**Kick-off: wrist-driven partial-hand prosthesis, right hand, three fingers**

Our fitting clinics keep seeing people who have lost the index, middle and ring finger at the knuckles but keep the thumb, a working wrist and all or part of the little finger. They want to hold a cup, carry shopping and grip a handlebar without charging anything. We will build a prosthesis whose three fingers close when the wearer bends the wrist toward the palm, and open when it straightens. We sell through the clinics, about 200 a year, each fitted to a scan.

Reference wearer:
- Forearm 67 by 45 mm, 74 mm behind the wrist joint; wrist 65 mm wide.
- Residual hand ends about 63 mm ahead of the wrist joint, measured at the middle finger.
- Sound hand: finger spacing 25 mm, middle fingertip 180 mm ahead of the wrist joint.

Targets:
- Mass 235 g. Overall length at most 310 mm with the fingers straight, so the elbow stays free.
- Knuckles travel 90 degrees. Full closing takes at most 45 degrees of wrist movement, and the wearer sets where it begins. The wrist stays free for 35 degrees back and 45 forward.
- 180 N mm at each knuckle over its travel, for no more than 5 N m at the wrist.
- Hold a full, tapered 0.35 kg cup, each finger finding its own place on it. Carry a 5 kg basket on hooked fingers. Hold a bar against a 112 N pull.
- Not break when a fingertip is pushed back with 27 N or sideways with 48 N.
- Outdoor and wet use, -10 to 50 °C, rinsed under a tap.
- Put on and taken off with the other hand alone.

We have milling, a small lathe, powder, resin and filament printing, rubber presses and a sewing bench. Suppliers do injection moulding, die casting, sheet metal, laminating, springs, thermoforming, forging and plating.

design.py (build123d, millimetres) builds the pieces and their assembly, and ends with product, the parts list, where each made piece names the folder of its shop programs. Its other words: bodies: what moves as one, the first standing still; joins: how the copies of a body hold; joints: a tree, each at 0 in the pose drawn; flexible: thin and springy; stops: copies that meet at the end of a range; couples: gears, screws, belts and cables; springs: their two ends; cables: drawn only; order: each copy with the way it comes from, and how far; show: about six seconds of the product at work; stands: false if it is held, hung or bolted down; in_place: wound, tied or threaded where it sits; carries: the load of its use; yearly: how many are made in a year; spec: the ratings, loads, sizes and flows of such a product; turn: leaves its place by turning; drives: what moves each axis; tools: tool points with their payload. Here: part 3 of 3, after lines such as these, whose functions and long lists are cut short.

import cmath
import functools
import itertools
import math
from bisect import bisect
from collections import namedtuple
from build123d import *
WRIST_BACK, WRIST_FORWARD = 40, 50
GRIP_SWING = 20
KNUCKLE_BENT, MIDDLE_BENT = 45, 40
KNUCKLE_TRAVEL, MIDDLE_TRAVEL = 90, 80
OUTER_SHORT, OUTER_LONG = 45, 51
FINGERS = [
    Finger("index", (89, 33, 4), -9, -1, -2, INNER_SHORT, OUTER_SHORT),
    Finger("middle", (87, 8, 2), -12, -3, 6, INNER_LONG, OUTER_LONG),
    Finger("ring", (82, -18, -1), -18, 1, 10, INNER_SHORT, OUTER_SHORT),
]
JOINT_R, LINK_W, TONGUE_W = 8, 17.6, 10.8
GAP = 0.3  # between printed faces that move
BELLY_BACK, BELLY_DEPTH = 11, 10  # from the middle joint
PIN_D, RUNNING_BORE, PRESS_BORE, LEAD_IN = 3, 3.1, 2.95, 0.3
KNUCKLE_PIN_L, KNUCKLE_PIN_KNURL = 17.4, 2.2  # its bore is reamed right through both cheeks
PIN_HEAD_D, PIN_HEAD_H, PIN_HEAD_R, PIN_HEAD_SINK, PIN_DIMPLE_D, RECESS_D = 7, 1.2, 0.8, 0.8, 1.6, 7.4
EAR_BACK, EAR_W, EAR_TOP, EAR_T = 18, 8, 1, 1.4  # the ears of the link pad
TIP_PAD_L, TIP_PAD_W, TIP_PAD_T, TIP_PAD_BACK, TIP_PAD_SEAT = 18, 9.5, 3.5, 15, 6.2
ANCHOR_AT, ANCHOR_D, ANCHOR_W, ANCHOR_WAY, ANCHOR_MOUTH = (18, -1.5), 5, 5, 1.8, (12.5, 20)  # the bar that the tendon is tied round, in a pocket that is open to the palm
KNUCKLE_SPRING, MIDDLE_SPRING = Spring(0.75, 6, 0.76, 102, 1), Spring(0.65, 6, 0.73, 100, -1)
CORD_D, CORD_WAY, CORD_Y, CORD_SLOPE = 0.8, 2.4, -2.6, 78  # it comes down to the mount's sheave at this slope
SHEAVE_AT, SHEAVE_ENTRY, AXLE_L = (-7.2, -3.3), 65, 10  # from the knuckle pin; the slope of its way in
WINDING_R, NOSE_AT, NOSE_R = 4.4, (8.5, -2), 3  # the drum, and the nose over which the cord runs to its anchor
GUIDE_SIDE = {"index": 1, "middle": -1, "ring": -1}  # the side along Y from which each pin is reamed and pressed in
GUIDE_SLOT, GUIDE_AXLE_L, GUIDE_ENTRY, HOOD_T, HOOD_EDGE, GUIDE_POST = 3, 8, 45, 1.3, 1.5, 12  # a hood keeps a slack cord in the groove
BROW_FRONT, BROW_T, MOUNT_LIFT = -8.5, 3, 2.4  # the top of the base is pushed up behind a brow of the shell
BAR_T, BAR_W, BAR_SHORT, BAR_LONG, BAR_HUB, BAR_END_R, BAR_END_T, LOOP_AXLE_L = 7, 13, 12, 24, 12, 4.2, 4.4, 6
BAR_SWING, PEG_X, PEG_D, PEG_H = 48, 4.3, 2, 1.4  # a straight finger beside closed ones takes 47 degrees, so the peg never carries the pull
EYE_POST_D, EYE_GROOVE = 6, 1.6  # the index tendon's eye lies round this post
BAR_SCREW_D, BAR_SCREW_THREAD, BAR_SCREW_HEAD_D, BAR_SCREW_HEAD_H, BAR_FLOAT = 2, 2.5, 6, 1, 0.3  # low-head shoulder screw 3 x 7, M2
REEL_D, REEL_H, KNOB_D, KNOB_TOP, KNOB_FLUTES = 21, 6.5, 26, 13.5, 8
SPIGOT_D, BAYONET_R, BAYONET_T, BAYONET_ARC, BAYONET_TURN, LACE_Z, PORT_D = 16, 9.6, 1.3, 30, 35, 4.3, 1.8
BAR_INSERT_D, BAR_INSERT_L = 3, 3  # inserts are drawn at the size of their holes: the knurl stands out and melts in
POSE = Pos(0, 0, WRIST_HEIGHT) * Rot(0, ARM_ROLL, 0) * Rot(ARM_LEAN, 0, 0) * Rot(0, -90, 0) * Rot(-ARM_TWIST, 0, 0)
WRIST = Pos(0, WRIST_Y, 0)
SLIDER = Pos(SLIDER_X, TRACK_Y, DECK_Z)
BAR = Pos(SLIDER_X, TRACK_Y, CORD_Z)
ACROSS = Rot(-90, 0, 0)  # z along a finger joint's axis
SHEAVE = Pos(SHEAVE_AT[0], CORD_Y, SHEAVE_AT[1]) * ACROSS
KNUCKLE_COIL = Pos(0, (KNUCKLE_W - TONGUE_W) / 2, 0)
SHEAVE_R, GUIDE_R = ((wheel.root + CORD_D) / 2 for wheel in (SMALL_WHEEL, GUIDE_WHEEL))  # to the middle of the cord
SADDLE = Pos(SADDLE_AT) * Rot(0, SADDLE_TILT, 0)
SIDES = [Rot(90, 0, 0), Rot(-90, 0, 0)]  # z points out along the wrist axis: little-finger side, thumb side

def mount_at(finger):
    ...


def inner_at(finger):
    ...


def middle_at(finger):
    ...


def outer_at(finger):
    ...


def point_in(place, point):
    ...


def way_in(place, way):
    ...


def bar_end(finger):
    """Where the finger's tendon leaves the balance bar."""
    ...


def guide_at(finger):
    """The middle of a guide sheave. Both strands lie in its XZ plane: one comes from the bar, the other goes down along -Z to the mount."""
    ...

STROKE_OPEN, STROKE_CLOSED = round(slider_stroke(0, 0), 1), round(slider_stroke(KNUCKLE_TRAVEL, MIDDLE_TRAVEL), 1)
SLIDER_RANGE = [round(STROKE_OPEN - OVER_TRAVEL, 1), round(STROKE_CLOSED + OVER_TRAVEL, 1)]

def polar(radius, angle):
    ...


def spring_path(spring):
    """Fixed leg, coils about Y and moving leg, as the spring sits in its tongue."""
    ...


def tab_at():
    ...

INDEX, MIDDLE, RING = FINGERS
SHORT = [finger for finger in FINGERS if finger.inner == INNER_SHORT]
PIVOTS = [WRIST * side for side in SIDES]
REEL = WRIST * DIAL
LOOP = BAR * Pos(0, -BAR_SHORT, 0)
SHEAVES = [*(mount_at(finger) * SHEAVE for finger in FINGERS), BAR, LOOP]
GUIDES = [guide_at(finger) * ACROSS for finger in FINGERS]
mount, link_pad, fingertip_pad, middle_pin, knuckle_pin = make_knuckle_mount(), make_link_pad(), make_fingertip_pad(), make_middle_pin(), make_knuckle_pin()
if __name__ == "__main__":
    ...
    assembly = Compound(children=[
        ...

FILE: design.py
        *[POSE * outer_at(finger) * Pos(finger.outer - TIP_PAD_BACK, 0, -TIP_PAD_SEAT) * fingertip_pad for finger in FINGERS],  # Fingertip pad
        *[POSE * inner_at(finger) * ACROSS * Pos(0, 0, -KNUCKLE_PIN_L / 2) * knuckle_pin for finger in FINGERS],  # Knuckle pin
        *[POSE * middle_at(finger) * ACROSS * Pos(0, 0, PIN_HEAD_SINK - LINK_W / 2) * middle_pin for finger in FINGERS],  # Middle pin
    ])


# ================================================================ product
def at(place, point=(0, 0, 0)):
    return [round(v, 3) for v in point_in(POSE * place, point)]


def toward(place, way):
    return [round(v, 5) for v in way_in(POSE * place, way).normalized()]


def copies(piece, numbers):
    return [f"{piece}-{n}" for n in numbers]


def link_name(finger, which):
    return f"Short {which} finger link-{SHORT.index(finger) + 1}" if finger in SHORT else f"Long {which} finger link-1"


def put(names, place, way, travel):
    return {"put": names, "from": toward(place, way), "travel": travel}


def hinge(name, on, moves, place, axis, **more):
    return {"name": name, "type": "hinge", "on": on, "moves": moves, "at": at(place), "axis": toward(place, axis), **more}


def cord_round(carrier, place, radius, start, end):
    """An arc about the Z axis of a place, between two angles."""
    count = math.ceil(abs(end - start) / 45)
    angles = [start + (end - start) * k / count for k in range(count + 1)]
    return [[carrier, at(place, (*polar(radius, angle), 0)), toward(place, (*polar(1, angle + math.copysign(90, end - start)), 0))] for angle in angles]


def tendon(finger):
    """From the guide sheave to the anchor bar in the outer link."""
    outer, carrier, guide = outer_at(finger) * Pos(0, CORD_Y, 0), f"{finger.name} outer", guide_at(finger) * ACROSS
    start = point_in(guide.inverse(), bar_end(finger))
    tangent = math.degrees(math.atan2(start.Y, start.X) + math.acos(GUIDE_R / start.length)) % 360
    return [*cord_round("hand", guide, GUIDE_R, tangent, 360),
            *cord_round("hand", mount_at(finger) * SHEAVE, SHEAVE_R, CORD_SLOPE + 90, KNUCKLE_BENT + 82),
            *cord_round(f"{finger.name} inner", middle_at(finger) * Pos(0, CORD_Y, 0) * ACROSS, WINDING_R + CORD_D / 2, 82, 74),
            *cord_round(carrier, outer * Pos(NOSE_AT[0], 0, NOSE_AT[1]) * ACROSS, NOSE_R + CORD_D / 2, 212, 270),
            *cord_round(carrier, outer * Pos(ANCHOR_AT[0], 0, ANCHOR_AT[1]) * ACROSS, (ANCHOR_D + CORD_D) / 2, 270, 600)]  # one of its two turns is drawn


def lace_strand(side):
    """From the spool out of the reel's port, and straight on to the bar."""
    y = side * SHEAVE_R
    port, entry = point_in(REEL, (math.sqrt((REEL_D / 2) ** 2 - y ** 2), y, LACE_Z)), point_in(BAR, (0, y, 0))
    return [["cuff", at(HERE, port - way_in(REEL, X) * 2), toward(REEL, X)], ["cuff", at(HERE, port), toward(HERE, entry - port)],
            ["slider", at(HERE, entry + (port - entry).normalized() * BAR_W / 4), toward(HERE, entry - port)]]


def backward(points):
    return [[carrier, point, [-v for v in way]] for carrier, point, way in reversed(points)]


def printed(folder, finish="#1f2023 plastic"):
    return {"folder": folder, "material": "PA12", "finish": finish}


HERE = Location()
X, Y, Z = (1, 0, 0), (0, 1, 0), (0, 0, 1)
BACK, DOWN, OUTWARD = (-1, 0, 0), (0, 0, -1), (0, -1, 0)
BLUE, RUBBER = "#3f6fe0 plastic", "black rubber"
REEL_UNIT = f"ratchet lace reel {KNOB_D} mm, pull to release"
NUMBERED = list(enumerate(FINGERS, 1))
CORD = {"d": CORD_D, "finish": "black plastic"}  # braided polyethylene, 900 N
KNUCKLE_TIPS, MIDDLE_TIPS = ((path[0] @ 0, path[-1] @ 1) for path in map(spring_path, (KNUCKLE_SPRING, MIDDLE_SPRING)))
STAINLESS = "stainless steel 316"
TAIL_INSERTS = copies("Tail insert", range(1, 5))
SHEAVE_NAMES = [*(f"{finger.name} sheave" for finger in FINGERS), "lace sheave", "loop sheave"]

def finger_steps(n, finger):
    """The finger and its mount are built aside, each with its spring parked. The pins go in from the little-finger side.
    For repair the finger stands straight and comes off with its mount: a key reaches both screws along its palm side."""
    mount, inner, outer = mount_at(finger), inner_at(finger), outer_at(finger)
    return [
        {"group": f"{finger.name} finger", "steps": [
            {"put": [link_name(finger, "outer")]},
            put([f"Middle spring-{n}"], outer, Y, 10),
            put([link_name(finger, "inner")], inner, BACK, 25),
            put([f"Middle pin-{n}"], inner, OUTWARD, 20),
            put([f"Link pad-{n}"], inner, DOWN, 15),
            put([f"Fingertip pad-{n}"], outer, DOWN, 6)]},
        {"group": f"{finger.name} mount", "steps": [
            {"put": [f"Knuckle mount-{n}"]},
            put([f"Sheave-{n}"], mount * Rot(0, SHEAVE_ENTRY, 0), X, 20),
            put([f"Sheave pin-{n}"], mount, OUTWARD, 15),
            put([f"Knuckle spring-{n}"], mount, Y, 10)]},
        {"put": [f"@{finger.name} mount"], "path": [[MOUNT_LIFT * v for v in toward(mount, DOWN)], [15 * v for v in toward(mount, X)]]},
        put(copies("Countersunk screw", (2 * n - 1, 2 * n)), mount, X, 12),
        put([f"@{finger.name} finger"], inner, X, 25),
        put([f"Knuckle pin-{n}"], inner, OUTWARD, 20)]


def pivot_steps(n, pivot):
    return [
        put([f"Wrist bush-{n}"], pivot, DOWN, 10),
        {"group": f"hinge {n}", "steps": [{"put": [f"Hinge link-{n}"]}, put([f"Wrist post-{n}"], pivot, DOWN, 10)]},
        put([f"@hinge {n}"], pivot, DOWN, 15),
        put([f"Pivot washer-{n}"], pivot, Z, 6),
        put([f"Pivot screw-{n}"], pivot, Z, 12)]


product = {
    "name": "Wrist-driven partial-hand prosthesis with three fingers",
    "yearly": 200,
    "pieces": {
        "Cuff": printed("cuff"),
        "Cuff liner": {"folder": "cuff_liner", "material": "silicone", "finish": "#303134 rubber"},
        "Cuff cover": printed("cuff_cover", BLUE),
        "Strap": {"bought": "woven hook-and-loop webbing 25 x 1.3", "material": "fabric", "finish": "black fabric", "grams": 6, "flexible": True},
        "Strap tab": printed("strap_tab", "#3a3634 plastic"),
        "Wrist band": printed("wrist_band"),
        "Reel housing": {"bought": REEL_UNIT, "material": "PA6-GF30", "finish": "black plastic", "grams": 4},
        "Reel knob": {"bought": REEL_UNIT, "material": "PA6-GF30", "finish": "#3c3f43 plastic", "grams": 3},
        "Reel lock screw": {"bought": "ISO4026 M2.5x8", "material": STAINLESS},  # fitted with medium thread lock
        "Tail insert": {"bought": "INSERT M3x6"},
        "Tail screw": {"bought": "ISO10642 M3x10", "material": STAINLESS},  # fitted with medium thread lock
        "Hinge link": {"folder": "hinge_link", "material": STAINLESS, "finish": "blackened steel"},
        "Band screw": {"bought": "ISO7380 M2.5x6", "material": STAINLESS},  # fitted with medium thread lock
        "Wrist post": {"folder": "wrist_post", "material": STAINLESS, "finish": "stainless steel"},
        "Wrist bush": {"bought": "flanged polymer plain bearing 5 x 6 x 3.5", "material": "acetal (POM)", "finish": "black plastic", "grams": 0.1},
        "Pivot washer": {"bought": "large washer ISO 7093 M3", "material": STAINLESS, "finish": "blackened steel", "grams": 0.35},
        "Pivot screw": {"bought": "ISO7380 M3x6", "material": STAINLESS, "finish": "blackened steel"},  # fitted with medium thread lock
        "Hand shell": printed("hand_shell"),
        "Hand liner": {"folder": "hand_liner", "material": "silicone", "finish": "#303134 rubber"},
        "Hand cover": printed("hand_cover", BLUE),
        "Tendon slider": printed("tendon_slider"),
        "Balance bar": printed("balance_bar"),
        "Sheave": {"folder": "sheave", "material": "phosphor bronze", "finish": "bronze"},
        "Sheave pin": {"bought": f"ISO2338 {PIN_D}x{AXLE_L}", "material": STAINLESS},
        "Short sheave pin": {"bought": f"ISO2338 {PIN_D}x{LOOP_AXLE_L}", "material": STAINLESS},
        "Slider insert": {"bought": f"INSERT M{BAR_SCREW_D}x{BAR_INSERT_L}"},
        "Bar screw": {"bought": f"low-head shoulder screw {PIN_D} x {BAR_T}, M{BAR_SCREW_D}", "material": STAINLESS, "finish": "stainless steel", "grams": 0.65,  # fitted with medium thread lock
                      "threads": [{"male": True, "d": BAR_SCREW_D, "pitch": 0.4, "from": [0, 0, 0], "to": [0, 0, -BAR_SCREW_THREAD]}]},
        "Guide sheave": {"folder": "guide_sheave", "material": "phosphor bronze", "finish": "bronze"},
        "Guide pin": {"bought": f"ISO2338 {PIN_D}x{GUIDE_AXLE_L}", "material": STAINLESS},
        "Insert": {"bought": "INSERT M2.5x4"},
        "Countersunk screw": {"bought": "ISO10642 M2.5x8", "material": STAINLESS, "finish": "blackened steel"},  # fitted with medium thread lock
        "Knuckle mount": printed("knuckle_mount"),
        "Knuckle spring": {"folder": "knuckle_spring", "material": "stainless spring steel 301", "finish": "stainless steel", "flexible": True},
        "Middle spring": {"folder": "middle_spring", "material": "stainless spring steel 301", "finish": "stainless steel", "flexible": True},
        "Short inner finger link": printed("short_inner_link"),
        "Long inner finger link": printed("long_inner_link"),
        "Short outer finger link": printed("short_outer_link"),
        "Long outer finger link": printed("long_outer_link"),
        "Link pad": {"folder": "link_pad", "material": "rubber NBR", "finish": RUBBER},
        "Fingertip pad": {"folder": "fingertip_pad", "material": "rubber NBR", "finish": RUBBER},
        "Knuckle pin": {"folder": "knuckle_pin", "material": STAINLESS, "finish": "blackened steel"},
        "Middle pin": {"folder": "middle_pin", "material": STAINLESS, "finish": "blackened steel"},
    },
    "bodies": {
        "cuff": ["Cuff-1"],
        "dial": ["Reel knob-1"],
        "hand": ["Hand shell-1", "Hand liner-1", "Hand cover-1", *copies("Wrist bush", (1, 2)),
                 *(f"{piece}-{n}" for piece in ("Knuckle mount", "Knuckle spring", "Sheave pin", "Guide pin") for n in (1, 2, 3)), *copies("Insert", range(1, 7)), *copies("Countersunk screw", range(1, 7))],
        "slider": ["Tendon slider-1", "Slider insert-1", "Bar screw-1"],
        "bar": ["Balance bar-1", "Short sheave pin-1"],
        **{f"{finger.name} guide sheave": [f"Guide sheave-{n}"] for n, finger in NUMBERED},
        **{name: [f"Sheave-{n}"] for n, name in enumerate(SHEAVE_NAMES, 1)},
        **{f"{finger.name} inner": [link_name(finger, "inner"), *(f"{piece}-{n}" for piece in ("Link pad", "Knuckle pin", "Middle pin"))] for n, finger in NUMBERED},
        **{f"{finger.name} outer": [link_name(finger, "outer"), f"Fingertip pad-{n}", f"Middle spring-{n}"] for n, finger in NUMBERED},
    },
    "joins": [
        ["Cuff liner-1", "Cuff-1", "snap"], ["Cuff cover-1", "Cuff-1", "snap"], ["Strap-1", "Cuff-1", "sew"], ["Strap tab-1", "Strap-1", "glue"],
        ["Hand liner-1", "Hand shell-1", "snap"], ["Hand cover-1", "Hand shell-1", "snap"],
        ["Short sheave pin-1", "Balance bar-1", "press"], *([name, "Hand shell-1", "press"] for name in copies("Guide pin", (1, 2, 3))),
        *(join for n in (1, 2) for join in ([f"Wrist post-{n}", f"Hinge link-{n}", "press"], [f"Wrist bush-{n}", "Hand shell-1", "press"])),
        *([name, "Hand shell-1", "press"] for name in copies("Insert", range(1, 7))),
        *([name, "Wrist band-1", "press"] for name in ["Insert-7", *TAIL_INSERTS]),
        ["Slider insert-1", "Tendon slider-1", "press"],
        *([f"Sheave pin-{n}", f"Knuckle mount-{n}", "press"] for n, finger in NUMBERED),
        *([f"{pin}-{n}", link_name(finger, "inner"), "press"] for n, finger in NUMBERED for pin in ("Knuckle pin", "Middle pin")),
        *([f"Link pad-{n}", link_name(finger, "inner"), "glue"] for n, finger in NUMBERED),
        *([f"Fingertip pad-{n}", link_name(finger, "outer"), "glue"] for n, finger in NUMBERED),
    ],
    "joints": [
        # The hinge swings freely from 40 degrees back to 50 forward (see stops). A cord only pulls, and goes slack once the fingers are straight,
        # so the range given here is the part of the swing in which the lace, as it is set, works the fingers
        hinge("wrist", "cuff", "hand", WRIST, Y, range=[-GRIP_SWING, GRIP_SWING], holds_by="hand"),
        hinge("dial", "cuff", "dial", REEL, DOWN, holds_by=["Reel housing-1", "Reel knob-1"]),
        {"name": "slider", "type": "slide", "on": "hand", "moves": "slider", "at": at(SLIDER), "axis": toward(SLIDER, BACK), "range": SLIDER_RANGE},
        hinge("balance", "slider", "bar", BAR, Z, range=[-BAR_SWING, BAR_SWING], holds_by="load"),
        *(hinge(name, on, name, place, Z) for name, on, place in zip(SHEAVE_NAMES, ("hand", "hand", "hand", "slider", "bar"), SHEAVES)),  # idlers, which their cords turn
        *(hinge(f"{finger.name} guide sheave", "hand", f"{finger.name} guide sheave", place, Z) for finger, place in zip(FINGERS, GUIDES)),
        *(hinge(f"{finger.name} knuckle", "hand", f"{finger.name} inner", mount_at(finger), Y, range=[-KNUCKLE_BENT, KNUCKLE_TRAVEL - KNUCKLE_BENT]) for finger in FINGERS),
        *(hinge(f"{finger.name} middle joint", f"{finger.name} inner", f"{finger.name} outer", middle_at(finger), Y, range=[-MIDDLE_BENT, MIDDLE_TRAVEL - MIDDLE_BENT]) for finger in FINGERS),
    ],
    "stops": [
        *({"joint": "wrist", "at": end, "between": ["Hand shell-1", "Wrist band-1"]} for end in (-WRIST_BACK, WRIST_FORWARD)),  # the horns, and the heels of the ears
        *({"joint": "slider", "at": end, "between": ["Tendon slider-1", "Hand shell-1"]} for end in SLIDER_RANGE),
        *({"joint": "balance", "at": end, "between": ["Balance bar-1", "Tendon slider-1"]} for end in (-BAR_SWING, BAR_SWING)),
        *({"joint": f"{finger.name} knuckle", "at": end, "between": [link_name(finger, "inner"), f"Knuckle mount-{n}"]}
          for n, finger in NUMBERED for end in (-KNUCKLE_BENT, KNUCKLE_TRAVEL - KNUCKLE_BENT)),
        *({"joint": f"{finger.name} middle joint", "at": end, "between": [link_name(finger, "outer"), link_name(finger, "inner")]}
          for finger in FINGERS for end in (-MIDDLE_BENT, MIDDLE_TRAVEL - MIDDLE_BENT)),
    ],
    # One pull is shared by six joints, which settle on what is gripped. The springs keep the empty hand within about 35 degrees of these fixed ratios
    "couples": [
        {"follows": "slider", "drive": "wrist", "ratio": (STROKE_CLOSED - STROKE_OPEN) / (2 * GRIP_SWING), "cable": True},
        *({"follows": f"{finger.name} {joint}", "drive": "wrist", "ratio": travel / (2 * GRIP_SWING), "cable": True}
          for finger in FINGERS for joint, travel in (("knuckle", KNUCKLE_TRAVEL), ("middle joint", MIDDLE_TRAVEL))),
    ],
    "drives": [],
    "springs": [
        *({"copy": f"Knuckle spring-{n}", "from": ["hand", at(mount_at(finger) * KNUCKLE_COIL, KNUCKLE_TIPS[0])],
           "to": [f"{finger.name} inner", at(mount_at(finger) * KNUCKLE_COIL, KNUCKLE_TIPS[1])]} for n, finger in NUMBERED),
        *({"copy": f"Middle spring-{n}", "from": [f"{finger.name} outer", at(outer_at(finger), MIDDLE_TIPS[0])],
           "to": [f"{finger.name} inner", at(outer_at(finger), MIDDLE_TIPS[1])]} for n, finger in NUMBERED),
    ],
    # There is no supply, motor, sensor or wire: the wearer's wrist is the only drive.
    # The lace runs from the reel over the wrist, round the sheave on the bar's pivot and back. One tendon runs from the long arm of the balance bar to the index finger;
    # the other runs from the middle finger round the sheave in the short arm to the ring finger.
    "cables": [
        {**CORD, "through": [*lace_strand(-1), *cord_round("slider", BAR, SHEAVE_R, -90, 90), *backward(lace_strand(1))]},
        {**CORD, "through": [*cord_round("bar", BAR * Pos(0, BAR_LONG, 0), (EYE_POST_D + CORD_D) / 2, 0, 290), *tendon(INDEX)]},
        {**CORD, "through": [*backward(tendon(MIDDLE)), *cord_round("bar", LOOP, SHEAVE_R, 90, 270), *tendon(RING)]},
    ],
    # The cords are threaded and tied just before the covers go on; the order lists no cords
    "order": [
        {"put": ["Hand shell-1"]},
        *(put(copies("Insert", (2 * n - 1, 2 * n)), mount_at(finger), X, 12) for n, finger in NUMBERED),
        *(step for n, finger in NUMBERED for step in (put([f"Guide sheave-{n}"], guide_at(finger) * Rot(0, GUIDE_ENTRY, 0), BACK, 15),
                                                      put([f"Guide pin-{n}"], guide_at(finger), (0, GUIDE_SIDE[finger.name], 0), 10))),
        *(step for n, finger in NUMBERED for step in finger_steps(n, finger)),
        {"group": "slider", "steps": [{"put": ["Tendon slider-1"]}, put(["Slider insert-1"], HERE, Z, 8)]},
        {"put": ["@slider"], "path": [[travel * v for v in toward(HERE, way)] for way, travel in ((X, -SLIDER_RANGE[0] - GAP), (DOWN, 20), (BACK, 70))]},
        {"group": "balancer", "steps": [
            {"put": ["Balance bar-1"]},
            put(["Sheave-5"], HERE, X, 15),
            put(["Short sheave pin-1"], HERE, Z, 12)]},
        put(["@balancer"], HERE, Z, 15),
        put(["Sheave-4"], HERE, BACK, 15),
        put(["Bar screw-1"], HERE, Z, 12),
        *(step for n, pivot in enumerate(PIVOTS, 1) for step in pivot_steps(n, pivot)),
        put(["Hand liner-1"], HERE, BACK, 70),
        {"group": "cuff", "steps": [
            {"put": ["Cuff-1"]},
            {"group": "band", "steps": [
                {"put": ["Wrist band-1"]},
                put(["Insert-7"], REEL, DOWN, 12),
                put(TAIL_INSERTS, SADDLE, DOWN, 12),
                {**put(["Reel housing-1", "Reel knob-1"], REEL, Z, 10), "turn": {"at": at(REEL), "axis": toward(REEL, Z), "angle": BAYONET_TURN}},
                put(["Reel lock screw-1"], REEL, DOWN, 15)]},
            put(["@band"], HERE, Z, 60),
            put(copies("Tail screw", range(1, 5)), SADDLE, DOWN, 15),
            put(["Cuff liner-1"], HERE, BACK, 70),
            {"put": ["Strap-1"], "in_place": "threaded"},
            put(["Strap tab-1"], tab_at(), Z, 6)]},
        put(["@cuff"], HERE, BACK, 30),
        put(copies("Band screw", (1, 2)), SIDES[0], Z, 8),
        put(copies("Band screw", (3, 4)), SIDES[1], Z, 8),
        put(["Hand cover-1"], HERE, Z, 25),
        put(["Cuff cover-1"], HERE, Z, 40),
    ],
    "show": [
        {"move": {"wrist": -GRIP_SWING}, "seconds": 1},
        {"move": {"dial": 180}, "seconds": 1},
        {"move": {"wrist": GRIP_SWING}, "seconds": 1.6},
        {"move": {"wrist": -GRIP_SWING}, "seconds": 1.4},
        {"move": {"wrist": 0}, "seconds": 1},
    ],
    "tools": [{"on": link_name(MIDDLE, "outer"), "at": at(outer_at(MIDDLE), (OUTER_LONG - TIP_PAD_BACK, 0, -TIP_PAD_SEAT)), "payload_kg": 0.35},  # a full cup, between the pads and the thumb
              {"on": link_name(MIDDLE, "inner"), "at": at(middle_at(MIDDLE), (-EAR_BACK, 0, -BELLY_DEPTH)), "payload_kg": 5}],  # a basket, which all three hooked fingers share
    "stands": False,  # it is worn on the forearm
    "carries": [{"on": [link_name(finger, "inner") for finger in FINGERS], "newtons": 112, "way": toward(HERE, X)}],  # a bar pulled from the grip
    "spec": {
        "grams": 235,
        "use": "worn, outdoor, wet",
        "celsius": [-10, 50],
        "work": [{"drive": "wrist", "by": "hand", "out": "middle knuckle", "travel": KNUCKLE_TRAVEL, "newtons": 180}],  # N mm at the knuckle
        "loads": [{"on": link_name(MIDDLE, "outer"), "newtons": 27, "way": toward(outer_at(MIDDLE), Z), "at": at(outer_at(MIDDLE), (OUTER_LONG - TIP_PAD_BACK, 0, 0))},
                  {"on": link_name(INDEX, "outer"), "newtons": 48, "way": toward(outer_at(INDEX), Y), "at": at(outer_at(INDEX), (OUTER_SHORT - TIP_PAD_BACK, 0, 0))}],
    },
}
